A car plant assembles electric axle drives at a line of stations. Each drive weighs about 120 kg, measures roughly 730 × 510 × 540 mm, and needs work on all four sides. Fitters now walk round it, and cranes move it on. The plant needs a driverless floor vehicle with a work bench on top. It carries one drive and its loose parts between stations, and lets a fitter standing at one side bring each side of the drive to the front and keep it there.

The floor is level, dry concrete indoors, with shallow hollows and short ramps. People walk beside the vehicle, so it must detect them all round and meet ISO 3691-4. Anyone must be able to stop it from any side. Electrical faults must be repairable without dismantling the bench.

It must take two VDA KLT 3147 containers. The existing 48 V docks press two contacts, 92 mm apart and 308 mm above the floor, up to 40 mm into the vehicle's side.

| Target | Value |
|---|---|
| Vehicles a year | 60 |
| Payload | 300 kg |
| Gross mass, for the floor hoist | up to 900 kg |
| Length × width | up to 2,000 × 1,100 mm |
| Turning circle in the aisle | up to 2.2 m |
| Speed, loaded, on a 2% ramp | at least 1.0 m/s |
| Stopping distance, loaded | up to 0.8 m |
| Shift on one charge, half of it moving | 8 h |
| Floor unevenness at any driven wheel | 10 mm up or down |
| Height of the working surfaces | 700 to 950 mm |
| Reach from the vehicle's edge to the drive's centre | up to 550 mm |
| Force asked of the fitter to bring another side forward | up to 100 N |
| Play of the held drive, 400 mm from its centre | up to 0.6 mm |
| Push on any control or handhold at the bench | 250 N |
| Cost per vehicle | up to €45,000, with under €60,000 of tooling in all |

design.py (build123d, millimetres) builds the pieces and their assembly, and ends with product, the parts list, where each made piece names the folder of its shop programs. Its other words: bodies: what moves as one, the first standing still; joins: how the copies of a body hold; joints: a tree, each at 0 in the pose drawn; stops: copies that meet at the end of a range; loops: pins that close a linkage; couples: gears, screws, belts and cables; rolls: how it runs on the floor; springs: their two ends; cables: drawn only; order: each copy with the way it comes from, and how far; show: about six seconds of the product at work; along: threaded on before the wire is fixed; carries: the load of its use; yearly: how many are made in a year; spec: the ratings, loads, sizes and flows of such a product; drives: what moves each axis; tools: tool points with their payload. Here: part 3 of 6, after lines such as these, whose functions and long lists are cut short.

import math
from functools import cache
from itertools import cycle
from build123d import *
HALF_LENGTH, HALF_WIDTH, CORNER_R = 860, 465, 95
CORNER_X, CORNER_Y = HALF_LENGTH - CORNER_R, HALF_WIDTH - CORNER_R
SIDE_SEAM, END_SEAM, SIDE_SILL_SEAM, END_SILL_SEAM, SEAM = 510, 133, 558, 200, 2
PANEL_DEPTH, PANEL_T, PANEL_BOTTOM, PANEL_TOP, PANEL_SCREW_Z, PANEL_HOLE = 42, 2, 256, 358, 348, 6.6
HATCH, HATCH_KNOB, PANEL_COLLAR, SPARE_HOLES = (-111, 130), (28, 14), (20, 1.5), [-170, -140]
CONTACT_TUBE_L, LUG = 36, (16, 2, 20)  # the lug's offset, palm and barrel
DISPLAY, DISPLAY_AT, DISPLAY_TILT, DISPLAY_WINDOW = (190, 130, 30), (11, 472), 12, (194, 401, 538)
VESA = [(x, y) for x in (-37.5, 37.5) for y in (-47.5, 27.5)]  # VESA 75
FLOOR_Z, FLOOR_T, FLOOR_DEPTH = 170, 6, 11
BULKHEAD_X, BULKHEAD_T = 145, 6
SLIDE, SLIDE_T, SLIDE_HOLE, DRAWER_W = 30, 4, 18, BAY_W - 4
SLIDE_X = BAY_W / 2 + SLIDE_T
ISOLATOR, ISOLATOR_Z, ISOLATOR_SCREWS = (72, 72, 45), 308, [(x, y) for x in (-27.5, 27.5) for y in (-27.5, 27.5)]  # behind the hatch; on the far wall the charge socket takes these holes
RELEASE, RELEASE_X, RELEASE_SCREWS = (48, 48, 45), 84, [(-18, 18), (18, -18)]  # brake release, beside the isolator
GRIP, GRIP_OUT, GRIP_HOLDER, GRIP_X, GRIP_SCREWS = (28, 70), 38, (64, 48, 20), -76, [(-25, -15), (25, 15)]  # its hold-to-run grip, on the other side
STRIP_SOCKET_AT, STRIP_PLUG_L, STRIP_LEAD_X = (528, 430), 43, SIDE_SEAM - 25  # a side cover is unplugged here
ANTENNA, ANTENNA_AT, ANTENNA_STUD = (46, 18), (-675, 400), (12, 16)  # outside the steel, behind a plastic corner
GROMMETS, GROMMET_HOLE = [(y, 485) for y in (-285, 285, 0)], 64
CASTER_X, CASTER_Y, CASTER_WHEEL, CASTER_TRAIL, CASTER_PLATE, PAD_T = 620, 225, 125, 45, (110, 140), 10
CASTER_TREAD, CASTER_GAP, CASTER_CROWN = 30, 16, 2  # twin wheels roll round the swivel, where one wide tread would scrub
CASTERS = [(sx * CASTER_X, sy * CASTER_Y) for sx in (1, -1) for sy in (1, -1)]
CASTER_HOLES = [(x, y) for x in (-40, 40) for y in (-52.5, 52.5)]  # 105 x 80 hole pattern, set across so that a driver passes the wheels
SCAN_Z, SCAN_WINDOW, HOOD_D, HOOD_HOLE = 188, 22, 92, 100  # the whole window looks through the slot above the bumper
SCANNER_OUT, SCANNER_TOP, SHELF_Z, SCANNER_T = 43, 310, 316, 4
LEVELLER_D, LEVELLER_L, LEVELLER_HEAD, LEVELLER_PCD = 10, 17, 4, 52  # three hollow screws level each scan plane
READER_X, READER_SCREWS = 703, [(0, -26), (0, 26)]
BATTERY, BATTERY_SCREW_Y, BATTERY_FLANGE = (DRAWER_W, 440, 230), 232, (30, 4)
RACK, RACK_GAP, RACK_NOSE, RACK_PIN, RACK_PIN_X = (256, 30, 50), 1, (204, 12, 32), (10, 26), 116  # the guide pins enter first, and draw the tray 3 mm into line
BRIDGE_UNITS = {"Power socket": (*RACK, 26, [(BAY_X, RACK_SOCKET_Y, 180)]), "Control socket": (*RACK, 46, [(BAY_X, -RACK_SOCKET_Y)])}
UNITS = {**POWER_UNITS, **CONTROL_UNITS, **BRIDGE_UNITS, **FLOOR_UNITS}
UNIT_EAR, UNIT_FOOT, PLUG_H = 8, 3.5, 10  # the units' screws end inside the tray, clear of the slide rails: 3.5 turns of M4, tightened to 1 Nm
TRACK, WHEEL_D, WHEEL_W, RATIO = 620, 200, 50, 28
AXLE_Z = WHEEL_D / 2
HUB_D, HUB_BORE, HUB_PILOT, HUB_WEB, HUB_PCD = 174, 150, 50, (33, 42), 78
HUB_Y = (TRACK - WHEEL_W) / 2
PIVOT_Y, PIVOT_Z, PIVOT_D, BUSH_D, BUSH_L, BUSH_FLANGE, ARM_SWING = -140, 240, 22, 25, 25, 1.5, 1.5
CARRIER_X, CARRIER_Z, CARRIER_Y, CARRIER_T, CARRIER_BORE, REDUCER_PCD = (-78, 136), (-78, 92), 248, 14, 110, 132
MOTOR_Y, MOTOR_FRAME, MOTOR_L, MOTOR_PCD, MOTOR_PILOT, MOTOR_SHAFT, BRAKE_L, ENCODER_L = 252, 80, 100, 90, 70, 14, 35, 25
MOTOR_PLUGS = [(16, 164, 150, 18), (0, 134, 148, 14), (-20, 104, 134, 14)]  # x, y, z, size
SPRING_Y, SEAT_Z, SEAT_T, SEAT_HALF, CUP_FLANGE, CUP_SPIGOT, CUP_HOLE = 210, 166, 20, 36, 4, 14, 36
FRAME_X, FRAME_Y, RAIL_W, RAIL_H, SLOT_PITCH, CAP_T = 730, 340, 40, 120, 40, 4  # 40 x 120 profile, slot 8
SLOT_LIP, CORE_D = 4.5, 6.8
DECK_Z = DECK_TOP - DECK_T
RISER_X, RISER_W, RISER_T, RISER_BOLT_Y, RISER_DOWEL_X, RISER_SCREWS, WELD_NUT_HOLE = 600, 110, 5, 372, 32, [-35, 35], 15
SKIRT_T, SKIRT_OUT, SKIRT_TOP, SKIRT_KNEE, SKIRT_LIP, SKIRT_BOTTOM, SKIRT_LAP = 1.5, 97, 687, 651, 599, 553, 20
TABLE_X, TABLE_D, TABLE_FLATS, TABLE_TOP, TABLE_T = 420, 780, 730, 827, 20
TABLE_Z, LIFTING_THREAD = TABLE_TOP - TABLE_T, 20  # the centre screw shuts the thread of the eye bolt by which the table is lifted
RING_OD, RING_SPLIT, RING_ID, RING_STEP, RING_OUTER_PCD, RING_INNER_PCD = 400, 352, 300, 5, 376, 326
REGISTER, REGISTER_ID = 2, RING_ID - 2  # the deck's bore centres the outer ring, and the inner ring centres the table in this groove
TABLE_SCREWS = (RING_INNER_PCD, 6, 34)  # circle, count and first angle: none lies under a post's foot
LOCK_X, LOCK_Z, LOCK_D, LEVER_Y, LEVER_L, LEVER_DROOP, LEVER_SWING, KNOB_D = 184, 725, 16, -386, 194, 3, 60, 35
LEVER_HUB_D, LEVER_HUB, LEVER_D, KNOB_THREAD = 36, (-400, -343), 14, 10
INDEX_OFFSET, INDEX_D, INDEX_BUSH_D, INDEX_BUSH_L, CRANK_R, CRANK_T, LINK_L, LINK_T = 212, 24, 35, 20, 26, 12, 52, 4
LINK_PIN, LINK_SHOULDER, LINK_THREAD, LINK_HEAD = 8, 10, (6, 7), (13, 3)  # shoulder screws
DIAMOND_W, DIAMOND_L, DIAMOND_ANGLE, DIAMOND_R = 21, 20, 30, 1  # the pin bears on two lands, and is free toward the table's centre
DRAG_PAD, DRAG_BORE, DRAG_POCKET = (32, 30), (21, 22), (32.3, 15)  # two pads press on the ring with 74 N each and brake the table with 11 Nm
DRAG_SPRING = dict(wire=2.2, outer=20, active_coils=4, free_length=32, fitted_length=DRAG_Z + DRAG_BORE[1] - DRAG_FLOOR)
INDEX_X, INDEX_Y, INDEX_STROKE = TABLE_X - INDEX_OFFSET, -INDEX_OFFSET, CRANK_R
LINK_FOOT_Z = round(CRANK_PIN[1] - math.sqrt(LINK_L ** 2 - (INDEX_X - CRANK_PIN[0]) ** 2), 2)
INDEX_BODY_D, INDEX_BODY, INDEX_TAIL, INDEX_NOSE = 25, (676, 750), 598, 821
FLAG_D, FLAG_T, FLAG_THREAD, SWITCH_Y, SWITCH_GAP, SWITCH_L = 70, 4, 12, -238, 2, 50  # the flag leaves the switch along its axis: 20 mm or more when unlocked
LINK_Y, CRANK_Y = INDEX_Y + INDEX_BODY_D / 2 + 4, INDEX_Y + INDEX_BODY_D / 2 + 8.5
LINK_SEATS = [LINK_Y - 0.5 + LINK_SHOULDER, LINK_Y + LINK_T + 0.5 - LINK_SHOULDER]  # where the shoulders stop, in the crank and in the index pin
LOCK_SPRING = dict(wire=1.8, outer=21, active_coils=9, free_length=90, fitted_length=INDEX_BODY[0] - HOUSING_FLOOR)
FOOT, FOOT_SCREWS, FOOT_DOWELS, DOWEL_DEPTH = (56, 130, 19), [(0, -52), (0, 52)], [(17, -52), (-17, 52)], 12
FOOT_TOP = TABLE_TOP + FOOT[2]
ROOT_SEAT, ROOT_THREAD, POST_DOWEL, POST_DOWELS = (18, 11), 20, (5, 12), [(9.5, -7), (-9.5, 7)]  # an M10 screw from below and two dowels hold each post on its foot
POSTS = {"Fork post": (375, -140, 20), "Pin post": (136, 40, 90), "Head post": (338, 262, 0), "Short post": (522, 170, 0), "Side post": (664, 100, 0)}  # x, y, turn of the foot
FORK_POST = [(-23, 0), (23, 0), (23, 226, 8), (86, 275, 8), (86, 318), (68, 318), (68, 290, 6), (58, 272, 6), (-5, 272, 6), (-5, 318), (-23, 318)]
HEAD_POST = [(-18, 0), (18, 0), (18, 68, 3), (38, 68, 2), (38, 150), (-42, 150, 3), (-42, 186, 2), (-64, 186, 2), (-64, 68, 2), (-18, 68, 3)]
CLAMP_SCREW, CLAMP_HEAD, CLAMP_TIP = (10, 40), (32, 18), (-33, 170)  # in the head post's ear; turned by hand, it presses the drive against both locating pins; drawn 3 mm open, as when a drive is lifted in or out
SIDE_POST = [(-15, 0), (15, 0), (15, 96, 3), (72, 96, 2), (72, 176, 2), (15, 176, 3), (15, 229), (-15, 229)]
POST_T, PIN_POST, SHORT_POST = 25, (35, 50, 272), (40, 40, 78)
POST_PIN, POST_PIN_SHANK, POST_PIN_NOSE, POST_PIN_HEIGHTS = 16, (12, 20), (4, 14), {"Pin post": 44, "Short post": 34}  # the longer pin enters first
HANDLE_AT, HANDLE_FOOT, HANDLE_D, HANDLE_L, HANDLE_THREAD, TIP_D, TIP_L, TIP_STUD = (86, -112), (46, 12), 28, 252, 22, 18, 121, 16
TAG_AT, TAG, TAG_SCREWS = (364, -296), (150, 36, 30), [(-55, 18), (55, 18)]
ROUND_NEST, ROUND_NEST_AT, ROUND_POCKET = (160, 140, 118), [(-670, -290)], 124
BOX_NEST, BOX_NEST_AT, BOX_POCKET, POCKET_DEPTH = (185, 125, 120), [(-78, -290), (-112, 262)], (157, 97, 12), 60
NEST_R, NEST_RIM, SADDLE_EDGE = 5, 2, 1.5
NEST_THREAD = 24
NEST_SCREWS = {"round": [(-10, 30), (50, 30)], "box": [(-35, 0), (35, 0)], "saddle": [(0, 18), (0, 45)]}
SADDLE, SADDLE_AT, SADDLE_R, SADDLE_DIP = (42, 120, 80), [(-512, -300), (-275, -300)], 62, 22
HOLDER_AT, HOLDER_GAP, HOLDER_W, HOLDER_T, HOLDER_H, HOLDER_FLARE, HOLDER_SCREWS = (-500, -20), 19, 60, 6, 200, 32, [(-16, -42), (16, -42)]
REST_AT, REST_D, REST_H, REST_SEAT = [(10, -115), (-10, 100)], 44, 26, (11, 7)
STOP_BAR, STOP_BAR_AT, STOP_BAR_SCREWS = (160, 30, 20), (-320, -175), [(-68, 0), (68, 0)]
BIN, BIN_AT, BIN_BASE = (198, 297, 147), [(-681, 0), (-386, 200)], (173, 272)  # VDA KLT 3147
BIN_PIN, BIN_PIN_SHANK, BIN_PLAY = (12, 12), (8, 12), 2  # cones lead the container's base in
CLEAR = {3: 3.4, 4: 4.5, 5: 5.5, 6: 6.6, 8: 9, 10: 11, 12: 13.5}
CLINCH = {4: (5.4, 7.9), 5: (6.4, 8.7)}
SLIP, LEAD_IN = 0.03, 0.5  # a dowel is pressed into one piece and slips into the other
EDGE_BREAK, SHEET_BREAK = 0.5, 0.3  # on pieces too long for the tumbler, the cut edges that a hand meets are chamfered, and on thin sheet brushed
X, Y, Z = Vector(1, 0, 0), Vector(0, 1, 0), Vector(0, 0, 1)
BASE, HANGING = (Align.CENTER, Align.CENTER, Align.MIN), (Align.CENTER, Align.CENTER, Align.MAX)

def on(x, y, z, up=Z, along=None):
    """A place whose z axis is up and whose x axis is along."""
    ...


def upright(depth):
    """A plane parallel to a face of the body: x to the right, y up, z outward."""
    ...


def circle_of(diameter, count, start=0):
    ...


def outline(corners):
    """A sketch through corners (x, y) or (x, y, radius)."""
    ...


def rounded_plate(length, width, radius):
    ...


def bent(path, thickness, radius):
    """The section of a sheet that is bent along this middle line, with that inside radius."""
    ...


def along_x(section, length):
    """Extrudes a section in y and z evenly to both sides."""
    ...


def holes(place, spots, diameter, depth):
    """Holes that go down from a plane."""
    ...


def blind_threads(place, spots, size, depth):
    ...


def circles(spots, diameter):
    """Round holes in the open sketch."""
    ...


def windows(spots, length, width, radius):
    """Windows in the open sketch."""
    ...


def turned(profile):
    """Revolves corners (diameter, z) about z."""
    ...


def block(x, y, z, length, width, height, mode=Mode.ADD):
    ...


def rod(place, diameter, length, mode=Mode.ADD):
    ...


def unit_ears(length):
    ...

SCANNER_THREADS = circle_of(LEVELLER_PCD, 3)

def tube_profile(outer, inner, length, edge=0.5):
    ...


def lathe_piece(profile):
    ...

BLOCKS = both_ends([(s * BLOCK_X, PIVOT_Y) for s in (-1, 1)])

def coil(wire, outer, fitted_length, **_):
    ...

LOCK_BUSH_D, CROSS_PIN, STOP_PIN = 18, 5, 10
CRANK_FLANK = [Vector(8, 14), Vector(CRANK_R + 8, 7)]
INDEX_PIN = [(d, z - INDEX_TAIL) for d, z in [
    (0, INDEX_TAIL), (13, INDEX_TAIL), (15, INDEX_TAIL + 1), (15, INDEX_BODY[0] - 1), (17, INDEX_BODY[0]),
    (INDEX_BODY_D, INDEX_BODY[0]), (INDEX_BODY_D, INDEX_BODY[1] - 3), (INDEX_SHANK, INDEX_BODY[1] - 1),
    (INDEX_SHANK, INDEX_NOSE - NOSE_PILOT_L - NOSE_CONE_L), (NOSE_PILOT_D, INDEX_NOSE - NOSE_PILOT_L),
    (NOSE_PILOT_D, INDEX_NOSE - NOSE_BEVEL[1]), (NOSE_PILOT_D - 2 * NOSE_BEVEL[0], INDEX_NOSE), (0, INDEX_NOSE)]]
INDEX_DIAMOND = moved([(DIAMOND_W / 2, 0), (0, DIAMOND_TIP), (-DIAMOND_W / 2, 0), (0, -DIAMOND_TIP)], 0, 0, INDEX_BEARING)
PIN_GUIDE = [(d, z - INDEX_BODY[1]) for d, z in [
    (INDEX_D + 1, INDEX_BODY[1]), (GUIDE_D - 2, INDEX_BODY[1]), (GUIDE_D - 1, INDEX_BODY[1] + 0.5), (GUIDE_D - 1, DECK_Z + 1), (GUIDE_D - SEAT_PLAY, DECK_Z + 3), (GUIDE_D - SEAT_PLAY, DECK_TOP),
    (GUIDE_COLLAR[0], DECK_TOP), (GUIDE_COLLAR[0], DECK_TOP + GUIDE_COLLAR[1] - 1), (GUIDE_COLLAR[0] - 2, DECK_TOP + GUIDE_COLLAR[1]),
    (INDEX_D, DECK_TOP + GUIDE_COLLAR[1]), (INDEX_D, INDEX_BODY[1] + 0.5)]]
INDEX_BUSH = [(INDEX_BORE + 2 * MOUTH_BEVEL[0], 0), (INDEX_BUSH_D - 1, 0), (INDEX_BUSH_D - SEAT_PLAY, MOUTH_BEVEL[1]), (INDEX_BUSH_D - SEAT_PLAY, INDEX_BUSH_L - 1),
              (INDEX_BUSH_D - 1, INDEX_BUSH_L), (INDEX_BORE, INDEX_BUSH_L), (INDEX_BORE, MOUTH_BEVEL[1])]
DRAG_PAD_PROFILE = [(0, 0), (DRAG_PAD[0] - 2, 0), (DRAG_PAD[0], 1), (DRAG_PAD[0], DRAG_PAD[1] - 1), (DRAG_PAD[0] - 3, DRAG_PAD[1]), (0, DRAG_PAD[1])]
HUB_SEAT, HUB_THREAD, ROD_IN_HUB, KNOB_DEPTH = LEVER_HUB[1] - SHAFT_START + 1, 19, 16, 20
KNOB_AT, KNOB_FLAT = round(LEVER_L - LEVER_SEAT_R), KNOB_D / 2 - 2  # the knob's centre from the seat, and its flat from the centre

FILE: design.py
@cache
def make_lock_crank():
    with BuildPart() as part:
        with BuildSketch():
            nose = [(CRANK_FLANK[0].X, CRANK_FLANK[0].Y, 10), (CRANK_FLANK[1].X, CRANK_FLANK[1].Y, 5)]
            half = [(-x, y, r) for x, y, r in nose[::-1]] + nose
            add(outline(half + [(x, -y, r) for x, y, r in half[::-1]]))
            circles([(0, 0)], LOCK_D)
            circles([(CRANK_R, 0)], LINK_THREAD[0])
        extrude(amount=CRANK_T)
        holes(Pos(0, 0, LINK_SEATS[0] - CRANK_Y), [(CRANK_R, 0)], LINK_PIN, CRANK_T)
        holes(on(0, 20, 0, Y, -X), [(0, CRANK_T / 2)], CROSS_PIN, 40)
    return part.part


@cache
def make_lock_link():
    with BuildPart() as part:
        with BuildSketch():
            with Locations((LINK_L / 2, 0)):
                SlotCenterToCenter(LINK_L, 18)
            circles([(0, 0), (LINK_L, 0)], LINK_PIN + 0.1)
        extrude(amount=LINK_T)
    return part.part


@cache
def make_switch_flag():
    with BuildPart() as part:
        with BuildSketch():
            Circle(FLAG_D / 2)
            circles([(0, 0)], CLEAR[6])
        extrude(amount=FLAG_T)
    return part.part


@cache
def make_index_pin():
    with BuildPart() as part:
        turned(INDEX_PIN)
        with BuildPart(mode=Mode.SUBTRACT) as relief:
            with BuildSketch(Plane.XY.offset(INDEX_NOSE - INDEX_TAIL - DIAMOND_L)):
                Circle(INDEX_D)
                add(outline(INDEX_DIAMOND), mode=Mode.SUBTRACT)
            extrude(amount=DIAMOND_L)
            fillet(relief.edges().filter_by(GeomType.LINE).group_by(Axis.Z)[0], DIAMOND_R)
        side, link = on(0, INDEX_BODY_D / 2, 0, Y, -X), [(0, LINK_FOOT_Z - INDEX_TAIL)]
        holes(side, link, LINK_THREAD[0], INDEX_BODY_D)
        holes(side, link, LINK_PIN + 0.2, INDEX_Y + INDEX_BODY_D / 2 - LINK_SEATS[1])
        blind_threads(on(0, 0, 0, -Z), [(0, 0)], 6, FLAG_THREAD)
    return part.part


@cache
def make_pin_guide():
    return lathe_piece(PIN_GUIDE)


@cache
def make_index_bush():
    return lathe_piece(INDEX_BUSH)


@cache
def make_lock_spring():
    return coil(**LOCK_SPRING)


@cache
def make_drag_pad():
    with BuildPart() as part:
        turned(DRAG_PAD_PROFILE)
        rod(Pos(), *DRAG_BORE, Mode.SUBTRACT)
    return part.part


@cache
def make_drag_spring():
    return coil(**DRAG_SPRING)


# ================================================================ fixture and nests
POST_DOWEL_HOLE = POST_DOWEL[1] / 2 + 0.5


@cache
def make_post_foot():
    with BuildPart() as part:
        with BuildSketch():
            RectangleRounded(*FOOT[:2], 4)
            circles(FOOT_SCREWS, CLEAR[8])
            circles(FOOT_DOWELS, 8 + SLIP)
            circles([(0, 0)], CLEAR[10])
        extrude(amount=FOOT[2])
        rod(Pos(), *ROOT_SEAT, Mode.SUBTRACT)
        holes(Pos(0, 0, FOOT[2]), POST_DOWELS, POST_DOWEL[0], POST_DOWEL_HOLE)
    return part.part


def post_root(name, foot=Pos()):
    """The thread and the dowel holes in the end that stands on the foot."""
    end = foot * Rot(0, 0, POSTS[name][2]) * on(0, 0, 0, -Z)
    blind_threads(end, [(0, 0)], 10, ROOT_THREAD)
    holes(end, [(x, -y) for x, y in POST_DOWELS], POST_DOWEL[0] + SLIP, POST_DOWEL_HOLE)


def post_outline(corners, bevel=0):
    """With bevel, the corners of the rest faces are cut off."""
    with BuildSketch() as sketch:
        add(outline(corners))
        if bevel:
            chamfer(sketch.vertices().group_by(Axis.Y)[-1], bevel)
    return sketch.sketch


def flat_post(name, corners, chamfered=False):
    with BuildPart() as part:
        extrude(post_outline(corners, EDGE_BREAK if chamfered else 0), amount=POST_T)
        if chamfered:
            chamfer(part.faces().filter_by(Axis.Z).edges(), EDGE_BREAK)
        post_root(name, upright(POST_T / 2).inverse())
    return part.part


@cache
def make_fork_post():
    return flat_post("Fork post", FORK_POST, chamfered=True)


@cache
def make_head_post():
    inner, outer = HEAD_POST[6][0], HEAD_POST[7][0]
    with BuildPart() as part:
        add(flat_post("Head post", HEAD_POST))
        holes(on(inner, CLAMP_TIP[1], POST_T / 2, X), [(0, 0)], CLAMP_SCREW[0], inner - outer)
    return part.part


@cache
def make_side_post():
    return flat_post("Side post", SIDE_POST)


PINNED_POSTS = {"Pin post": PIN_POST, "Short post": SHORT_POST}


def pinned_post(name):
    size = PINNED_POSTS[name]
    with BuildPart() as part:
        Box(*size, align=BASE)
        holes(Pos(0, 0, size[2]), [(0, 0)], POST_PIN_SHANK[0], POST_PIN_SHANK[1] + 1)
        post_root(name)
    return part.part


@cache
def make_pin_post():
    return pinned_post("Pin post")


@cache
def make_short_post():
    return pinned_post("Short post")


@cache
def make_handle_foot():
    with BuildPart() as part:
        with BuildSketch():
            RectangleRounded(HANDLE_FOOT[0], HANDLE_FOOT[0], 4)
            circles([(0, 0)], CLEAR[10])
        extrude(amount=HANDLE_FOOT[1])
    return part.part


HANDLE_BAR = [(0, 0), (HANDLE_D - 1, 0), (HANDLE_D, 0.5), (HANDLE_D, HANDLE_L - 4), (HANDLE_D - 8, HANDLE_L), (0, HANDLE_L)]
HANDLE_TIP = [(0, 0), (TIP_D - 1, 0), (TIP_D, 0.5), (TIP_D, TIP_L - 6), (TIP_D - 8, TIP_L), (0, TIP_L)]
REST_BUTTON = [(0, 0), (REST_D - 1, 0), (REST_D, 0.5), (REST_D, 12), (26, 14), (26, REST_H - 1), (24, REST_H), (0, REST_H)]


@cache
def make_handle_bar():
    with BuildPart() as part:
        turned(HANDLE_BAR)
        blind_threads(Pos(0, 0, HANDLE_L), [(0, 0)], 10, TIP_STUD)
        blind_threads(on(0, 0, 0, -Z), [(0, 0)], 10, HANDLE_THREAD)
    return part.part

@cache
def make_handle_tip():
    with BuildPart() as part:
        turned(HANDLE_TIP)
        blind_threads(on(0, 0, 0, -Z), [(0, 0)], 10, TIP_STUD + 2)
    return part.part


@cache
def make_rest_button():
    with BuildPart() as part:
        turned(REST_BUTTON)
        holes(Pos(0, 0, REST_H), [(0, 0)], CLEAR[6], REST_H)
        holes(Pos(0, 0, REST_H), [(0, 0)], *REST_SEAT)
    return part.part


@cache
def make_tag_holder():
    length, height, foot = TAG
    with BuildPart() as part:
        along_x(bent([(SKIRT_T / 2, height), (SKIRT_T / 2, SKIRT_T / 2), (foot, SKIRT_T / 2)], SKIRT_T, 2), length)
        fillet(part.edges().filter_by(Axis.Y).group_by(Axis.Z)[-1], 8)
        holes(Pos(0, 0, SKIRT_T), TAG_SCREWS, CLEAR[5], SKIRT_T)
    return part.part


@cache
def make_flared_holder():
    middle = -HOLDER_T / 2
    with BuildPart() as part:
        along_x(bent([(-56, -middle), (middle, -middle), (middle, HOLDER_H), (middle - HOLDER_FLARE, HOLDER_H + HOLDER_FLARE)], HOLDER_T, 9), HOLDER_W)
        fillet(part.edges().filter_by(lambda e: abs(e.length - HOLDER_T) < 0.01).group_by(Axis.Z)[-1], 22)
        holes(Pos(0, 0, HOLDER_T), HOLDER_SCREWS, CLEAR[6], HOLDER_T)
    return part.part


@cache
def make_stop_bar():
    with BuildPart() as part:
        Box(*STOP_BAR)
        holes(Pos(0, 0, STOP_BAR[2] / 2), STOP_BAR_SCREWS, CLEAR[6], STOP_BAR[2])
    return part.part


def nest_threads(screws):
    blind_threads(on(0, 0, 0, -Z), [(x, -y) for x, y in screws], 8, NEST_THREAD)


def nest_block(size, screws):
    with BuildPart() as part:
        with BuildSketch():
            RectangleRounded(*size[:2], NEST_R)
        extrude(amount=size[2])
        nest_threads(screws)
    return part.part


@cache
def make_round_nest():
    with BuildPart() as part:
        add(nest_block(ROUND_NEST, NEST_SCREWS["round"]))
        holes(Pos(0, 0, ROUND_NEST[2]), [(0, 0)], ROUND_POCKET, POCKET_DEPTH)
        chamfer(part.faces().sort_by(Axis.Z)[-1].edges(), NEST_RIM)
    return part.part


@cache
def make_box_nest():
    with BuildPart() as part:
        add(nest_block(BOX_NEST, NEST_SCREWS["box"]))
        with BuildSketch(Plane.XY.offset(BOX_NEST[2])):
            RectangleRounded(*BOX_POCKET)
        extrude(amount=-POCKET_DEPTH, mode=Mode.SUBTRACT)
        chamfer(part.faces().sort_by(Axis.Z)[-1].edges(), NEST_RIM)
    return part.part


def saddle_outline():
    _, length, height = SADDLE
    with BuildSketch() as sketch:
        Rectangle(length, height, align=(Align.CENTER, Align.MIN))
        circles([(0, height - SADDLE_DIP + SADDLE_R)], 2 * SADDLE_R)
        fillet(sketch.vertices().group_by(Axis.Y)[-1], 2 * SADDLE_EDGE)
    return sketch.sketch


@cache
def make_saddle():
    with BuildPart() as part:
        along_x(saddle_outline(), SADDLE[0])
        chamfer(part.faces().filter_by(Axis.X).edges(), SADDLE_EDGE)
        nest_threads(NEST_SCREWS["saddle"])
    return part.part


# ================================================================ standard parts
def sleeve(outer, inner, length, z=0):
    return lathe_piece([(inner, z), (outer, z), (outer, z + length), (inner, z + length)])


def screw(head, size, length, key, top, shoulder=0):
    with BuildPart() as part:
        turned([(0, -length), (size - 1.2, -length), (size, 0.6 - length), (size, shoulder), *head, (0, top)])
        with BuildSketch(Plane.XY.offset(top)):
            RegularPolygon(key / 2, 6, major_radius=False)
        extrude(amount=-0.35 * size, mode=Mode.SUBTRACT)
    return part.part


@cache
def cap_screw(size, length):
    head, key = {3: (5.5, 2.5), 4: (7, 3), 5: (8.5, 4), 6: (10, 5), 8: (13, 6), 10: (16, 8), 12: (18, 10)}[size]
    return screw([(head, 0), (head, 0.9 * size), (0.9 * head, size)], size, length, key, size)


@cache
def button_screw(size, length):
    head, key = {4: (7.6, 2.5), 5: (9.5, 3), 6: (10.5, 4), 8: (14, 5)}[size]
    return screw([(head, 0), (head, 0.08 * size), (0.8 * head, 0.33 * size), (1.25 * key, 0.55 * size)], size, length, key, 0.55 * size)


@cache
def sunk_screw(size, length):
    return screw([(2.24 * size, 0)], size, length, {4: 2.5, 6: 4, 8: 5}[size], 0, -0.62 * size)


@cache
def set_screw(size, length):
    return screw([(size, 0)], size, length, size / 2, 0, -1)


@cache
def shoulder_screw():
    """z = 0 is the shoulder's end."""
    (size, length), (head, height) = LINK_THREAD, LINK_HEAD
    return screw([(LINK_PIN - 0.03, 0), (LINK_PIN - 0.03, LINK_SHOULDER), (head, LINK_SHOULDER), (head, LINK_SHOULDER + height)], size, length, 4, LINK_SHOULDER + height)


@cache
def knurled_screw():
    diameter, height = HATCH_KNOB
    with BuildPart() as part:
        turned([(0, -10), (5, -10), (5, -6.2), (3.8, -6.2), (3.8, 0), (12, 0), (12, 5), (diameter, 5), (diameter, height, 2), (0, height)])
        with PolarLocations(diameter / 2 + 0.5, 18):
            Cylinder(1.4, height, align=BASE, mode=Mode.SUBTRACT)
    return part.part


@cache
def clamp_screw():
    (size, length), (head, height) = CLAMP_SCREW, CLAMP_HEAD
    with BuildPart() as part:
        turned([(0, -length), (size - 3, -length), (size - 3, 4 - length), (size, 5.5 - length), (size, 0), (head, 0), (head, height, 2), (0, height)])
        with PolarLocations(head / 2 + 0.5, 20):
            Cylinder(1.4, height, align=BASE, mode=Mode.SUBTRACT)
    return part.part


@cache
def panel_collar():
    diameter, floor = PANEL_COLLAR
    return lathe_piece([(CLEAR[5], 0), (diameter, 0), (diameter, 2), (diameter - 4, 4.5), (12, 4.5), (12, floor), (CLEAR[5], floor)])


@cache
def levelling_screw():
    with BuildPart() as part:
        add(nut(CLEAR[5], 13, LEVELLER_HEAD))
        add(sleeve(LEVELLER_D, CLEAR[5], LEVELLER_L, -LEVELLER_L))
    return part.part


def shank(diameter, length):
    """Ground to r6, for a press fit in a reamed hole."""
    return [(0, -length), (diameter - 2, -length), (diameter + 0.03, 1 - length), (diameter + 0.03, 0)]


@cache
def container_pin():
    diameter, height = BIN_PIN
    return lathe_piece([*shank(*BIN_PIN_SHANK), (diameter, 0), (diameter, 3), (3, height), (0, height)])


@cache
def locating_pin(height, relieved=False):
    """Bullet-nosed. A diamond pin bears on two lands along y."""
    tip, nose = POST_PIN_NOSE
    with BuildPart() as part:
        turned([*shank(*POST_PIN_SHANK), (POST_PIN, 0), (POST_PIN, height - nose, 12), (tip, height, 1.5), (0, height)])
        if relieved:
            with BuildSketch(Plane.XY.offset(2)):
                Circle(POST_PIN)
                add(outline([(7, 0), (0, 11), (-7, 0), (0, -11)]), mode=Mode.SUBTRACT)
            extrude(amount=height, mode=Mode.SUBTRACT)
    return part.part


@cache
def nut(size, flats, height):
    with BuildPart() as part:
        with BuildSketch():
            RegularPolygon(flats / 2, 6, major_radius=False)
            circles([(0, 0)], size)
        extrude(amount=height)
    return part.part


@cache
def centre_screw():
    flats, height = 30, 12.5
    with BuildPart() as part:
        turned([(0, -TABLE_T), (LIFTING_THREAD - 1.2, -TABLE_T), (LIFTING_THREAD, 0.6 - TABLE_T), (LIFTING_THREAD, 0), (flats, 0), (flats + 5, 2), (flats + 5, height - 2), (flats, height), (0, height)])
        with BuildSketch():
            RegularPolygon(flats / 2, 6, major_radius=False)
        extrude(amount=TABLE_T, both=True, mode=Mode.INTERSECT)
    return part.part


@cache
def dowel(diameter, length):
    edge = diameter / 10
    return lathe_piece([(0, 0), (diameter - 2 * edge, 0), (diameter, edge), (diameter, length - edge), (diameter - 2 * edge, length), (0, length)])


@cache
def stud(size, length):
    return lathe_piece([(0, -length), (size, -length), (size, 0), (0, 0)])


@cache
def spring_pin(diameter, length):
    return lathe_piece(tube_profile(diameter, 0.6 * diameter, length, 0.3))


@cache
def weld_nut():
    with BuildPart() as part:
        add(nut(12, 19, 10))
        add(sleeve(WELD_NUT_HOLE - 0.2, 12, 1.25, -1.25))
    return part.part


@cache
def cable_lug():
    with BuildPart() as part:
        with BuildSketch():
            with Locations((0, LUG[0] / 2)):
                SlotCenterToCenter(LUG[0], 12, rotation=90)
            circles([(0, 0)], 6.4)
        extrude(amount=-LUG[1])
        rod(Pos(0, LUG[0], -LUG[2]), 8.5, LUG[2])
    return part.part


@cache
def clinch_nut(size):
    shank, body = CLINCH[size]
    return lathe_piece([(size, -0.9), (shank, -0.9), (shank, 0), (body, 0), (body, 2), (size, 2)])


@cache
def flanged_bush(bore, outer, length, flange, flange_t):
    return lathe_piece([(bore, -length), (outer, -length), (outer, 0), (flange, 0), (flange, flange_t), (bore, flange_t)])


@cache
def slot_nut(size):
    """z = 0 is the rail's face; the slot runs along x."""
    half = [(3.9, -2.5), (3.9, -SLOT_LIP), (6.8, -SLOT_LIP), (6.8, -8.5), (5, -10.8)]
    with BuildPart() as part:
        along_x(outline(half + [(-y, z) for y, z in half[::-1]]), 22)
        holes(Pos(), [(0, 0)], size, 12)
    return part.part


@cache
def e_clip():
    with BuildPart() as part:
        add(sleeve(23, 12, 1.3))
        block(0, 10, 0, 10, 20, 1.3, Mode.SUBTRACT)
    return part.part


@cache
def rail_cap():
    with BuildPart() as part:
        with BuildSketch():
            RectangleRounded(RAIL_W, RAIL_H, 3)
        extrude(amount=CAP_T)
        for y in (-SLOT_PITCH, SLOT_PITCH):
            rod(Pos(0, y, -9), CORE_D + 0.08, 9)
    return part.part


@cache
def ball_knob():
    with BuildPart() as part:
        Sphere(KNOB_D / 2)
        block(0, 0, -KNOB_FLAT - 4, KNOB_D, KNOB_D, 4, Mode.SUBTRACT)
        holes(Pos(0, 0, KNOB_DEPTH - KNOB_FLAT), [(0, 0)], KNOB_THREAD, KNOB_D)
    return part.part


# ================================================================ bought units
@cache
def caster_plate():
    with BuildPart() as part:
        with BuildSketch():
            RectangleRounded(*CASTER_PLATE, 10)
            circles(CASTER_HOLES, CLEAR[10])
        extrude(amount=-6)
        turned([(0, -6), (92, -6), (92, -14), (30, -14), (30, -24), (0, -24)])
    return part.part


CASTER_AXLE, CASTER_HALF = (-CASTER_TRAIL, 0, CASTER_WHEEL / 2 - FLOOR_Z), (CASTER_GAP + CASTER_TREAD) / 2


@cache
def caster_fork():
    """One leg stands between the two wheels."""
    x, _, z = CASTER_AXLE
    leg = outline([(34, -24), (-38, -24), (x - 18, z + 4, 10), (x - 4, z - 20, 12), (x + 18, z - 8, 10)])
    end = CASTER_HALF + CASTER_TREAD / 2
    axle = [(0, end), (24, end), (24, end - 2.8), (15, end - 2.8), (15, CASTER_GAP / 2 + 2.8), (24, CASTER_GAP / 2 + 2.8)]
    with BuildPart() as part:
        turned([(30.1, -14.05), (96, -14.05), (96, -24), (88, -30), (0, -30), (0, -24.05), (30.1, -24.05)])
        extrude(Plane.XZ * leg, amount=CASTER_GAP / 2 - 2, both=True)
        add(on(x, 0, z, Y) * lathe_piece(axle + [(d, -v) for d, v in axle[::-1]]))
    return part.part


@cache
def caster_wheel():
    radius, half = CASTER_WHEEL / 2, CASTER_TREAD / 2
    side = [(radius - CASTER_CROWN, half), (50, half), (48, 7), (24, 7), (22, half - 3), (7.525, half - 3)]
    with BuildPart() as part:
        with BuildSketch(Plane.XZ):
            with BuildLine():
                web = Polyline(*side, *[(r, -v) for r, v in side[::-1]])
                ThreePointArc(web @ 1, (radius, 0), web @ 0)
            make_face()
        revolve(axis=Axis.Z)
    return part.part


@cache
def tyre():
    return lathe_piece([(HUB_D, 0), (WHEEL_D - 2, 0), (WHEEL_D, 4), (WHEEL_D, WHEEL_W - 4), (WHEEL_D - 2, WHEEL_W), (HUB_D, WHEEL_W)])


@cache
def wheel_hub():
    inner, outer = HUB_WEB
    with BuildPart() as part:
        turned([(HUB_BORE, 0), (HUB_D, 0), (HUB_D, WHEEL_W), (HUB_BORE, WHEEL_W), (HUB_BORE, outer, 3), (HUB_PILOT, outer), (HUB_PILOT, inner + 1), (HUB_PILOT + 2, inner), (HUB_BORE, inner, 3)])
        holes(Pos(0, 0, outer), circle_of(HUB_PCD, 8), CLEAR[6], outer - inner)
    return part.part


# The drive's pieces lie along z, from the face between motor and reducer toward the wheel.
REDUCER_FACE, OUTPUT_FACE = CARRIER_Y + CARRIER_T - MOTOR_Y, HUB_Y + HUB_WEB[0] - MOTOR_Y


@cache
def reducer_housing():
    with BuildPart() as part:
        turned([(MOTOR_PILOT, 0), (CARRIER_BORE - 0.05, 0), (CARRIER_BORE - 0.05, REDUCER_FACE), (152, REDUCER_FACE), (152, 29), (120, 29), (120, 56), (84, 56),
                (84, 24), (34, 24), (34, 4), (MOTOR_PILOT, 4)])
        holes(Pos(0, 0, 29), circle_of(REDUCER_PCD, 4, 45), 10, 19)
        holes(Pos(0, 0, 14), circle_of(MOTOR_PCD, 4, 45), 5, 14)
    return part.part


@cache
def reducer_output():
    with BuildPart() as part:
        turned([(13, 24.1), (83.9, 24.1), (83.9, 56.1), (100, 56.1), (100, OUTPUT_FACE), (HUB_PILOT - 0.03, OUTPUT_FACE), (HUB_PILOT - 0.03, OUTPUT_FACE + 7),
                (0, OUTPUT_FACE + 7), (0, 46), (13, 46)])
        holes(Pos(0, 0, OUTPUT_FACE), circle_of(HUB_PCD, 8), 6, 14)
    return part.part


@cache
def sun_pinion():
    with BuildPart() as part:
        turned([(MOTOR_SHAFT, 6), (28, 6), (28, 23.9), (12.9, 23.9), (12.9, 45), (0, 45), (0, 22), (MOTOR_SHAFT, 22)])
        block(0, MOTOR_SHAFT / 2, 6, 10, 2, 16)  # bears on the shaft's flat
    return part.part


def motor_plug(index):
    x, y, z, size = MOTOR_PLUGS[index]
    block(x, AXLE_Z - z + 5, y - MOTOR_Y - size / 2, size - 2, size + 12, size)


@cache
def motor_stator():
    with BuildPart() as part:
        with BuildSketch():
            RectangleRounded(MOTOR_FRAME, MOTOR_FRAME, 10)
            circles(circle_of(MOTOR_PCD, 4, 45), CLEAR[5])
        extrude(amount=-10)
        with BuildSketch(Plane.XY.offset(-10)):
            RectangleRounded(MOTOR_FRAME, MOTOR_FRAME, 4)
            windows(circle_of(MOTOR_PCD + 18, 4, 45), 25, 25, 5)
        extrude(amount=10 - MOTOR_L)
        rod(Pos(), MOTOR_PILOT - 0.03, 3)
        motor_plug(0)
        holes(Pos(0, 0, 3), [(0, 0)], MOTOR_SHAFT + 0.05, MOTOR_L + 3)
        holes(Pos(0, 0, -16), [(0, 0)], 45, MOTOR_L - 32)
    return part.part


@cache
def motor_rotor():
    end = -MOTOR_L - BRAKE_L - ENCODER_L + 6
    with BuildPart() as part:
        turned([(0, end), (MOTOR_SHAFT, end), (MOTOR_SHAFT, 16.1 - MOTOR_L), (44, 16.1 - MOTOR_L), (44, -16.1), (MOTOR_SHAFT, -16.1), (MOTOR_SHAFT, 21), (0, 21)])
        block(0, MOTOR_SHAFT / 2, 5, MOTOR_SHAFT, 2, 16, Mode.SUBTRACT)
    return part.part


@cache
def motor_brake():
    with BuildPart() as part:
        add(sleeve(76, MOTOR_SHAFT + 0.1, BRAKE_L, -MOTOR_L - BRAKE_L))
        motor_plug(1)
    return part.part


@cache
def motor_encoder():
    top = -MOTOR_L - BRAKE_L
    with BuildPart() as part:
        turned([(0, top - ENCODER_L), (58, top - ENCODER_L, 3), (58, top), (MOTOR_SHAFT + 0.1, top), (MOTOR_SHAFT + 0.1, top - ENCODER_L + 5), (0, top - ENCODER_L + 5)])
        motor_plug(2)
    return part.part


RING_H = TABLE_Z + REGISTER - DECK_Z


@cache
def ring_outer():
    with BuildPart() as part:
        turned([(RING_SPLIT, 0), (RING_OD - 2.05, 0), (RING_OD - 0.05, 1), (RING_OD - 0.05, RING_H - RING_STEP), (RING_SPLIT, RING_H - RING_STEP), (RING_SPLIT, 27), (RING_SPLIT + 12, 21), (RING_SPLIT, 15)])
        holes(Pos(0, 0, 18), circle_of(RING_OUTER_PCD, 8), 8, 18)
    return part.part


@cache
def ring_inner():
    split = RING_SPLIT - 0.1
    with BuildPart() as part:
        turned([(RING_ID, RING_STEP), (split, RING_STEP), (split, 15), (split + 12, 21), (split, 27), (split, RING_H - LEAD_IN), (split - 2 * LEAD_IN, RING_H), (RING_ID, RING_H)])
        holes(Pos(0, 0, RING_H), circle_of(*TABLE_SCREWS), 8, 20)
    return part.part


@cache
def scanner():
    """Hangs upside down from z = 0 and looks along x."""
    low, high = (SCAN_Z + s * SCAN_WINDOW / 2 - SCANNER_TOP for s in (-1, 1))
    with BuildPart() as part:
        extrude(outline([(-50, -48, 6), (48, -48, 47), (48, 48, 47), (-50, 48, 6)]), amount=-100)
        turned([(0, low - 4), (HOOD_D, low - 4), (HOOD_D, low), (78, high), (78, -100), (0, -100)])
        block(-25, -52, -52, 18, 12, 18)
        holes(Pos(), SCANNER_THREADS, 5, 10)
    return part.part


def top_plugs(spots, diameter):
    """Round keyed plugs on top of a device that hangs on a wall."""
    for spot in spots:
        rod(on(*spot, -Y), diameter, PLUG_H)


def panel_device(front, barrel, length):
    return lathe_piece([(0, -length), (barrel, -length), (barrel, 0), *front])


@cache
def stop_collar():
    return lathe_piece([(12, -16), (22, -16), (22, 0), (60, 0), (60, 3), (40, 12, 3), (30, 13), (12, 13)])


@cache
def stop_head():
    return lathe_piece([(0, -16), (12, -16), (12, 13), (26, 13), (26, 20), (34, 22), (33, 38, 3), (0, 39)])


STOP_PLUGS = [(x, 26, -36) for x in (-8, 8)]  # to the safety controller, to the brake relay


@cache
def stop_block():
    with BuildPart() as part:
        rod(Pos(0, 0, -20), 34, 20 - PANEL_T)
        block(0, 0, -48, 30, 36, 28)
        holes(Pos(), [(0, 0)], 22, 17)
        top_plugs(STOP_PLUGS, 12)
    return part.part


@cache
def start_button():
    return panel_device([(29, 0), (28, 3), (21, 3), (21, 4.5), (0, 5)], 22, 36)


@cache
def key_switch():
    with BuildPart() as part:
        add(panel_device([(29, 0), (28, 4), (20, 4), (20, 8), (0, 8)], 22, 36))
        block(0, 0, 3, 2.5, 12, 5, Mode.SUBTRACT)
    return part.part


@cache
def service_socket():
    return panel_device([(27, 0), (27, 8, 2), (0, 8)], 22, 36)


@cache
def camera():
    return panel_device([(40, 0), (38, 3), (26, 3), (22, -2), (0, -1)], 30, 44)


@cache
def sounder():
    with BuildPart() as part:
        block(0, 0, -20, 28, 44, 20)
    return part.part


@cache
def led_strip():
    with BuildPart() as part:
        Box(2 * SIDE_SEAM - 20, 10, 1, align=BASE)
        with GridLocations(25, 0, 39, 1):
            Box(5, 5, 2.5, align=BASE)
    return part.part


@cache
def display():
    width, height, thick = DISPLAY
    with BuildPart() as part:
        with BuildSketch():
            RectangleRounded(width, height, 6)
        extrude(amount=-thick)
        block(0, 0, -1, width - 30, height - 30, 1, Mode.SUBTRACT)
        block(72, -20, -thick - 8, 20, 14, 8)
        holes(Pos(0, 0, 8 - thick), VESA, 4, 8)
    return part.part


@cache
def display_glass():
    with BuildPart() as part:
        block(0, 0, -1, DISPLAY[0] - 33, DISPLAY[1] - 33, 1)
    return part.part


@cache
def floor_reader():
    with BuildPart() as part:
        block(0, 0, -50, 54, 70, 50)
        rod(Pos(0, 0, -56), 40, 6)
        rod(Pos(), 16, 16)
        holes(Pos(), READER_SCREWS, 5, 12)
    return part.part


SWITCH_PLUG = (24, 0, SWITCH_L + 20)


@cache
def lock_switch():
    """Looks down from z = 0; an angled plug sits on top."""
    x, _, z = SWITCH_PLUG
    with BuildPart() as part:
        turned([(0, 0), (12, 0), (12, SWITCH_L), (10, SWITCH_L), (10, SWITCH_L + 4), (14.5, SWITCH_L + 4), (14.5, z + 6, 2), (0, z + 6)])
        rod(on(0, 0, z, X), 10, x)
    return part.part


@cache
def antenna():
    (diameter, height), (stud, length) = ANTENNA, ANTENNA_STUD
    return lathe_piece([(0, -length), (stud, -length), (stud, 0), (diameter, 0), (diameter - 4, height, 8), (0, height)])


# The battery's origin lies under its rear face; its shrouded sockets look toward the far window.
BATTERY_Y = 5 - BATTERY_SCREW_Y
BATTERY_SCREWS = [(s * (SLIDE_X - SLIDE_HOLE), BATTERY_SCREW_Y - BATTERY_Y) for s in (-1, 1)]
BATTERY_PORTS, PORT_L = [(x, BATTERY[1], 186) for x in (30, 90, -60)], 16  # plus, minus, data


@cache
def battery():
    width, length, height = BATTERY
    with BuildPart() as part:
        block(0, length / 2, 0, *BATTERY)
        fillet(part.edges().filter_by(Axis.Y).group_by(Axis.Z)[-1], 6)
        block(0, length + BATTERY_FLANGE[0] / 2, 0, width, *BATTERY_FLANGE)
        holes(Pos(0, 0, BATTERY_FLANGE[1]), BATTERY_SCREWS, CLEAR[6], BATTERY_FLANGE[1])
        for port in BATTERY_PORTS:
            rod(on(*port, Y), 26, PORT_L)
        block(0, length + 20, 90, 150, 40, 16)
        block(0, length + 15, 90, 126, 30, 16, Mode.SUBTRACT)  # handle
    return part.part


ISOLATOR_PLUGS = [(x, ISOLATOR[1] / 2 + PLUG_H, 12) for x in (-27, -9, 9, 27)]  # battery in and out, charging plate in and out
ISOLATOR_AUX = [(x, ISOLATOR[1] / 2 + PLUG_H, 35) for x in (-24, 0, 24)]  # early-break contact, buffer battery in and out


def wall_case(size, screws):
    extrude(rounded_plate(*size[:2], 5), amount=size[2])
    holes(Pos(0, 0, size[2]), screws, CLEAR[5], size[2])


@cache
def isolator():
    with BuildPart() as part:
        wall_case(ISOLATOR, ISOLATOR_SCREWS)
        rod(Pos(0, 0, ISOLATOR[2]), 56, 8)
        block(0, 0, ISOLATOR[2], 14, 54, 23)
        top_plugs(ISOLATOR_PLUGS, 16)
        top_plugs(ISOLATOR_AUX, 12)
    return part.part


CHARGE_LEADS, CHARGE_POLES = ISOLATOR_PLUGS[2:0:-1], [(x, ISOLATOR[1] / 2 + 40, 33) for x in (18, -18)]  # minus, plus


@cache
def charge_plug():
    _, top, z = CHARGE_POLES[0]
    with BuildPart() as part:
        block(0, top - 20, z - 10, 58, 40, 20)
        block(0, top - 52, z - 8, 42, 24, 16)
    return part.part


@cache
def charge_socket():
    with BuildPart() as part:
        wall_case(ISOLATOR, ISOLATOR_SCREWS)
        top_plugs(CHARGE_LEADS, 16)
        add(charge_plug(), mode=Mode.SUBTRACT)
    return part.part


RELEASE_PLUGS = [(x, RELEASE[1] / 2 + PLUG_H, RELEASE[2] / 2) for x in (-12, 12)]


@cache
def release_switch():
    with BuildPart() as part:
        wall_case(RELEASE, RELEASE_SCREWS)
        rod(Pos(0, 0, RELEASE[2]), 28, 10)
        block(0, 0, RELEASE[2], 2.5, 12, 10, Mode.SUBTRACT)
        top_plugs(RELEASE_PLUGS, 14)
    return part.part


GRIP_LEAD, GRIP_PLUGS = (0, GRIP[1] / 2, GRIP_OUT), [(x, GRIP_HOLDER[1] / 2 + PLUG_H, GRIP_HOLDER[2] / 2) for x in (-21, 21)]


@cache
def release_grip():
    diameter, length = GRIP
    with BuildPart() as part:
        rod(on(*GRIP_LEAD, -Y), diameter, length)
        fillet(part.edges().filter_by(GeomType.CIRCLE), 5)
        block(0, 0, GRIP_OUT, 12, 40, diameter / 2 + 5)  # the trigger
    return part.part


@cache
def grip_holder():
    with BuildPart() as part:
        wall_case(GRIP_HOLDER, GRIP_SCREWS)
        block(0, 0, GRIP_HOLDER[2], GRIP[0] + 6, 16, GRIP_OUT + 6 - GRIP_HOLDER[2])  # the clip
        rod(on(*GRIP_LEAD, -Y), *GRIP, Mode.SUBTRACT)
        top_plugs(GRIP_PLUGS, 12)
    return part.part


@cache
def strip_socket():
    size, length = ANTENNA_STUD
    return lathe_piece([(0, -length), (size, -length), (size, 0), (18, 0), (18, 3), (size, 3), (size, 13), (0, 13)])


@cache
def strip_plug():
    size, _ = ANTENNA_STUD
    return lathe_piece([(0, 13), (size, 13), (size, 4), (16, 4), (16, 18), (14, 18), (10, STRIP_PLUG_L), (0, STRIP_PLUG_L)])


def plug_spots(length, width, count):
    rows = [-width / 4, width / 4] if length / count < 15 else [0]
    across = math.ceil(count / len(rows))
    return [((k + 0.5) * length / across - length / 2, y) for y in rows for k in range(across)][:count]


def unit_case(length, width, height):
    extrude(rounded_plate(length, width, 4), amount=height)
    block(0, 0, 0, length + 2 * UNIT_EAR + 12, width - 10, UNIT_FOOT)
    holes(Pos(0, 0, UNIT_FOOT), unit_ears(length), CLEAR[4], UNIT_FOOT)


@cache
def tray_unit(name):
    """A cased unit with two ears and a row of keyed plugs on top."""
    length, width, height, count, _ = UNITS[name]
    with BuildPart() as part:
        unit_case(length, width, height)
        for x, y in plug_spots(length, width, count):
            block(x, y, height, 13, 16, PLUG_H)
        if name in ("Servo drive", "Converter", "Computer", "Brake chopper"):
            with Locations((0, width / 2, 8), (0, -width / 2, 8)), GridLocations(14, 0, int(length // 14) - 1, 1):
                Box(8, 10, height - 16, align=BASE, mode=Mode.SUBTRACT)
    return part.part


@cache
def rack_connector(name):
    """One half of a blind-mate pair, with a gland on top for each cable. It mates toward -y."""
    length, width, height, count, _ = UNITS[name]
    (nose_l, nose, nose_h), (pin, pin_l), pins = RACK_NOSE, RACK_PIN, [(-RACK_PIN_X, 0), (RACK_PIN_X, 0)]
    face = upright(-width / 2) * Pos(0, height / 2)
    with BuildPart() as part:
        unit_case(length, width, height)
        with Locations(*[(x, y, height) for x, y in plug_spots(length, width, count)]):
            Cylinder(5, PLUG_H, align=BASE)
        if name in BRIDGE_UNITS:
            extrude(face * rounded_plate(nose_l + 1, nose_h + 1, 4), amount=-nose, mode=Mode.SUBTRACT)
            holes(face, pins, pin + 0.2, pin_l)
        else:
            extrude(face * rounded_plate(nose_l, nose_h, 4), amount=nose, taper=2)
            with Locations(*[face * Pos(*spot) for spot in pins]):
                add(lathe_piece([(0, 0), (pin, 0), (pin, pin_l - 10), (pin - 6, pin_l), (0, pin_l)]))
    return part.part


@cache
def grommet():
    return lathe_piece([(GROMMET_HOLE - 6, -2), (GROMMET_HOLE + 5, -2), (GROMMET_HOLE + 5, 0), (GROMMET_HOLE, 0), (GROMMET_HOLE, BULKHEAD_T),
                        (GROMMET_HOLE + 2, BULKHEAD_T), (GROMMET_HOLE, BULKHEAD_T + 3), (GROMMET_HOLE - 6, BULKHEAD_T + 3)])


@cache
def container():
    width, length, height = BIN
    with BuildPart() as part:
        with BuildSketch():
            RectangleRounded(*BIN_BASE, 4)
        extrude(amount=height)
        for z, thick in ((15, 4), (height - 32, 3), (height - 5, 5)):
            with BuildSketch(Plane.XY.offset(z)):
                RectangleRounded(width, length, 8)
            extrude(amount=thick)
        for y in (-132, -108, -50, 50, 108, 132):
            block(0, y, 15, width - 1, 3, height - 16)
        for x in (-84, -62, 62, 84):
            block(x, 0, 15, 3, length - 1, height - 16)
        with BuildSketch(Plane.XY.offset(3)):
            RectangleRounded(BIN_BASE[0] - 5, BIN_BASE[1] - 5, 2)
        extrude(amount=height, mode=Mode.SUBTRACT)
    return part.part


# The workpiece: an electric axle drive
MOTOR_AXIS, OUTPUT_AXIS = (0, 1208), (120, 1092)
MOUNTS = [(-205, [(168, 1040, 40), (180, 945, 30), (245, 948, 20), (282, 1042), (342, 1143, 20), (322, 1200, 20), (240, 1200, 20)], [(188, 980), (312, 1170)], -70),
          (-205, [(496, 1120, 15), (515, 1172, 15), (552, 1153), (660, 1035, 25), (684, 1130, 6), (704, 1128, 6), (706, 965, 25), (655, 935, 25), (561, 1030)], [(680, 985), (522, 1145)], -70),
          (180, [(28, 1090, 20), (33, 1190, 40), (72, 1268, 12), (112, 1255, 12), (124, 1198), (84, 1088, 15)], [(48, 1112), (96, 1238)], 40),
          (225, [(600, 1175, 15), (752, 1098, 12), (752, 1040, 12), (698, 1020, 12), (600, 1085, 15)], [(728, 1068), (622, 1130)], 150)]

@cache
def workpiece():
    lobe = lambda axis, x=0: on(x, *axis, X)
    barrel = lambda axis, profile: add(lobe(axis) * lathe_piece(profile))
    with BuildPart() as part:
        barrel(MOTOR_AXIS, [(0, 205), (120, 205, 10), (150, 228), (232, 232, 8), (232, 262), (214, 262), (214, 478), (268, 478), (268, 500), (0, 500)])
        for x in range(290, 470, 30):
            rod(lobe(MOTOR_AXIS, x), 224, 6)
        barrel(MOTOR_AXIS, [(0, 490), (256, 490), (250, 590, 60), (170, 655, 40), (60, 668), (0, 668)])
        barrel(OUTPUT_AXIS, [(0, 470), (300, 470, 10), (312, 500), (296, 506), (280, 590, 40), (180, 638, 10), (0, 638)])
        with Locations(lobe(MOTOR_AXIS)):
            for angle in range(10, 180, 30):
                half = [(136, 496), (132, 598, 60), (90, 664, 40), (20, 674)]
                extrude(Plane(lobe(MOTOR_AXIS) * Rot(0, 0, angle) * Rot(90, 0, 0)) * outline(half + [(-c[0], *c[1:]) for c in half[::-1]]), amount=3, both=True)
        for angle in range(0, 180, 30):
            half = [(152, 500), (146, 594, 40), (94, 644, 10), (20, 644)]
            extrude(Plane(lobe(OUTPUT_AXIS) * Rot(0, 0, angle) * Rot(90, 0, 0)) * outline(half + [(-c[0], *c[1:]) for c in half[::-1]]), amount=3, both=True)
        for axis, x, circle, count in ((MOTOR_AXIS, 474, 274, 12), (MOTOR_AXIS, 226, 238, 8), (OUTPUT_AXIS, 474, 316, 12)):
            for u, v in circle_of(circle, count, 25):
                rod(lobe(axis, x) * Pos(u, v), 20, 40)
        for u, v in circle_of(214, 8, 2):
            rod(lobe(MOTOR_AXIS, 255) * Pos(u, v), 12, 230)
        rod(on(630, 175, 1075, X), 70, 80)
        rod(on(706, 175, 1075, X), 104, 24)
        rod(lobe((170, 1110), 250), 190, 230)
        rod(lobe((70, 1275), 130), 130, 130)
        # Inverter with its lids
        extrude(Plane.YZ.offset(262) * outline([(-112, 1262), (-122, 1312), (-108, 1366), (-20, 1452, 8), (130, 1462, 8), (150, 1300), (100, 1200)]), amount=262, dir=X)
        extrude(Plane.YZ.offset(160) * outline([(20, 1290), (24, 1372, 8), (120, 1440, 8), (140, 1290)]), amount=104, dir=X)
        block(392, 10, 1306, 276, 284, 10)
        with BuildSketch(Plane((392, -74, 1399), x_dir=X, z_dir=(0, -86, 88))):
            RectangleRounded(128, 76, 8)
        extrude(amount=10, both=True)
        for x in (286, 500):
            for v in (-40, 0, 40):
                rod(on(x, -64 + v * 0.715, 1409 + v * 0.7, (0, -86, 88)) * Pos(0, 0, -4), 14, 14)
        block(395, 55, 1440, 150, 110, 30)
        rod(Pos(592, 40, 1290), 64, 92)
        # Mounting arms
        for y, corners, eyes, root in MOUNTS:
            extrude(Plane.XZ.offset(-y) * outline(corners), amount=10, both=True)
            for x, z in eyes:
                rod(on(x, y - 17, z, Y), 38, 34)
            holes(upright(y - 17), eyes[:1], 14, 34)
            x, z = eyes[1]
            rod(on(x, min(y, root), z, Y), 34, abs(y - root))
        block(112, 60, 1218, 60, 70, 50)
        # Lugs that lie on the posts
        fork_x, fork_y, _ = POSTS["Fork post"]
        for x in (-14, 77):
            block(fork_x + x, fork_y + 22, FOOT_TOP + FORK_POST[4][1], 24, 70, 24)
        block(POSTS["Head post"][0], POSTS["Head post"][1] - 25, FOOT_TOP + HEAD_POST[4][1], 60, 80, 80)
        block(*POSTS["Short post"][:2], FOOT_TOP + SHORT_POST[2], 44, 44, 50)
        block(POSTS["Side post"][0] - 20, POSTS["Side post"][1], FOOT_TOP + SIDE_POST[-1][1], 70, 40, 24)
        pin_x, pin_y, _ = POSTS["Pin post"]
        block(pin_x + 25, pin_y, FOOT_TOP + PIN_POST[2], 86, 44, 110)
        for name, size in PINNED_POSTS.items():
            rod(Pos(*POSTS[name][:2], FOOT_TOP + size[2]), POST_PIN + 0.3, POST_PIN_HEIGHTS[name] + 4, Mode.SUBTRACT)
    return part.part


LOOM = [(226, -70, 1372), (236, -125, 1345), (275, -141, 1314), (350, -141, 1316), (440, -141, 1326), (520, -134, 1352), (548, -60, 1392)]


@cache
def workpiece_loom():
    with BuildPart() as part:
        with BuildLine() as path:
            Spline(*LOOM)
        with BuildSketch(Plane(path.line @ 0, z_dir=path.line % 0)):
            Circle(8)
        sweep()
        add(workpiece(), mode=Mode.SUBTRACT)
    return part.part


@cache
def workpiece_cap():
    with BuildPart() as part:
        turned([(0, 0), (70, 0), (70, 10), (104, 14), (104, 48, 8), (84, 66, 8), (46, 68), (40, 80), (0, 82)])
        with PolarLocations(50, 6):
            Cylinder(8, 44, align=BASE)
    return part.part


# ================================================================ places
HALF_TURNS = [Rot(0, 0, 0), Rot(0, 0, 180)]
# Faces of the body: x to the right as one looks at them, y the depth.
NEAR, FAR = (turn * Pos(0, -HALF_WIDTH) for turn in HALF_TURNS)
FRONT, REAR = (turn * Rot(0, 0, 90) * Pos(0, -HALF_LENGTH) for turn in HALF_TURNS)
SIDES, ENDS = [NEAR, FAR], [FRONT, REAR]
FACES = SIDES + ENDS
CORNERS = [turn * Pos(CORNER_X, s * CORNER_Y) for s in (1, -1) for turn in HALF_TURNS]  # the last two are mirrored
CORNER_HANDS = [1, 1, -1, -1]
RAIL_SIDES = [face * Pos(0, HALF_WIDTH - FRAME_Y) for face in SIDES]
RAIL_ENDS = [face * Pos(0, HALF_LENGTH - FRAME_X) for face in ENDS]
OVER = Rot(180, 0, 0)
PANEL_FACE, PANEL_BACK = upright(PANEL_DEPTH), upright(PANEL_DEPTH + PANEL_T)


def spread(places, spots, z=0, turn=Pos()):
    return [place * Pos(x, y, z) * turn for place in places for x, y in spots]


def standing(z, x, y, turn=0):
    return Pos(x, y, z) * Rot(0, 0, turn)


def row(xs, y=0):
    return [(x, y) for x in xs]


def by_face(side_xs, end_xs, place):
    return [face * place(x) for faces, xs in ((SIDES, side_xs), (ENDS, end_xs)) for face in faces for x in xs]


def in_corners(spots, z, turn=Pos()):
    return [corner * Pos(x, hand * y, z) * turn for corner, hand in zip(CORNERS, CORNER_HANDS) for x, y in spots]


HERE = [Pos()]
DRIVES = [turn * on(0, MOTOR_Y, AXLE_Z, Y) for turn in HALF_TURNS]
CARRIERS = spread(DRIVES, [(0, 0)], CARRIER_Y - MOTOR_Y)
SPRING_AXES = [turn * Pos(0, SPRING_Y) for turn in HALF_TURNS]
BULKHEADS = [turn * on(BULKHEAD_X, 0, 0, X) for turn in HALF_TURNS]
BLOCK_PLACES = spread(HERE, BLOCKS, PIVOT_Z)
CASTER_PLACES = spread(HERE, CASTERS, FLOOR_Z)
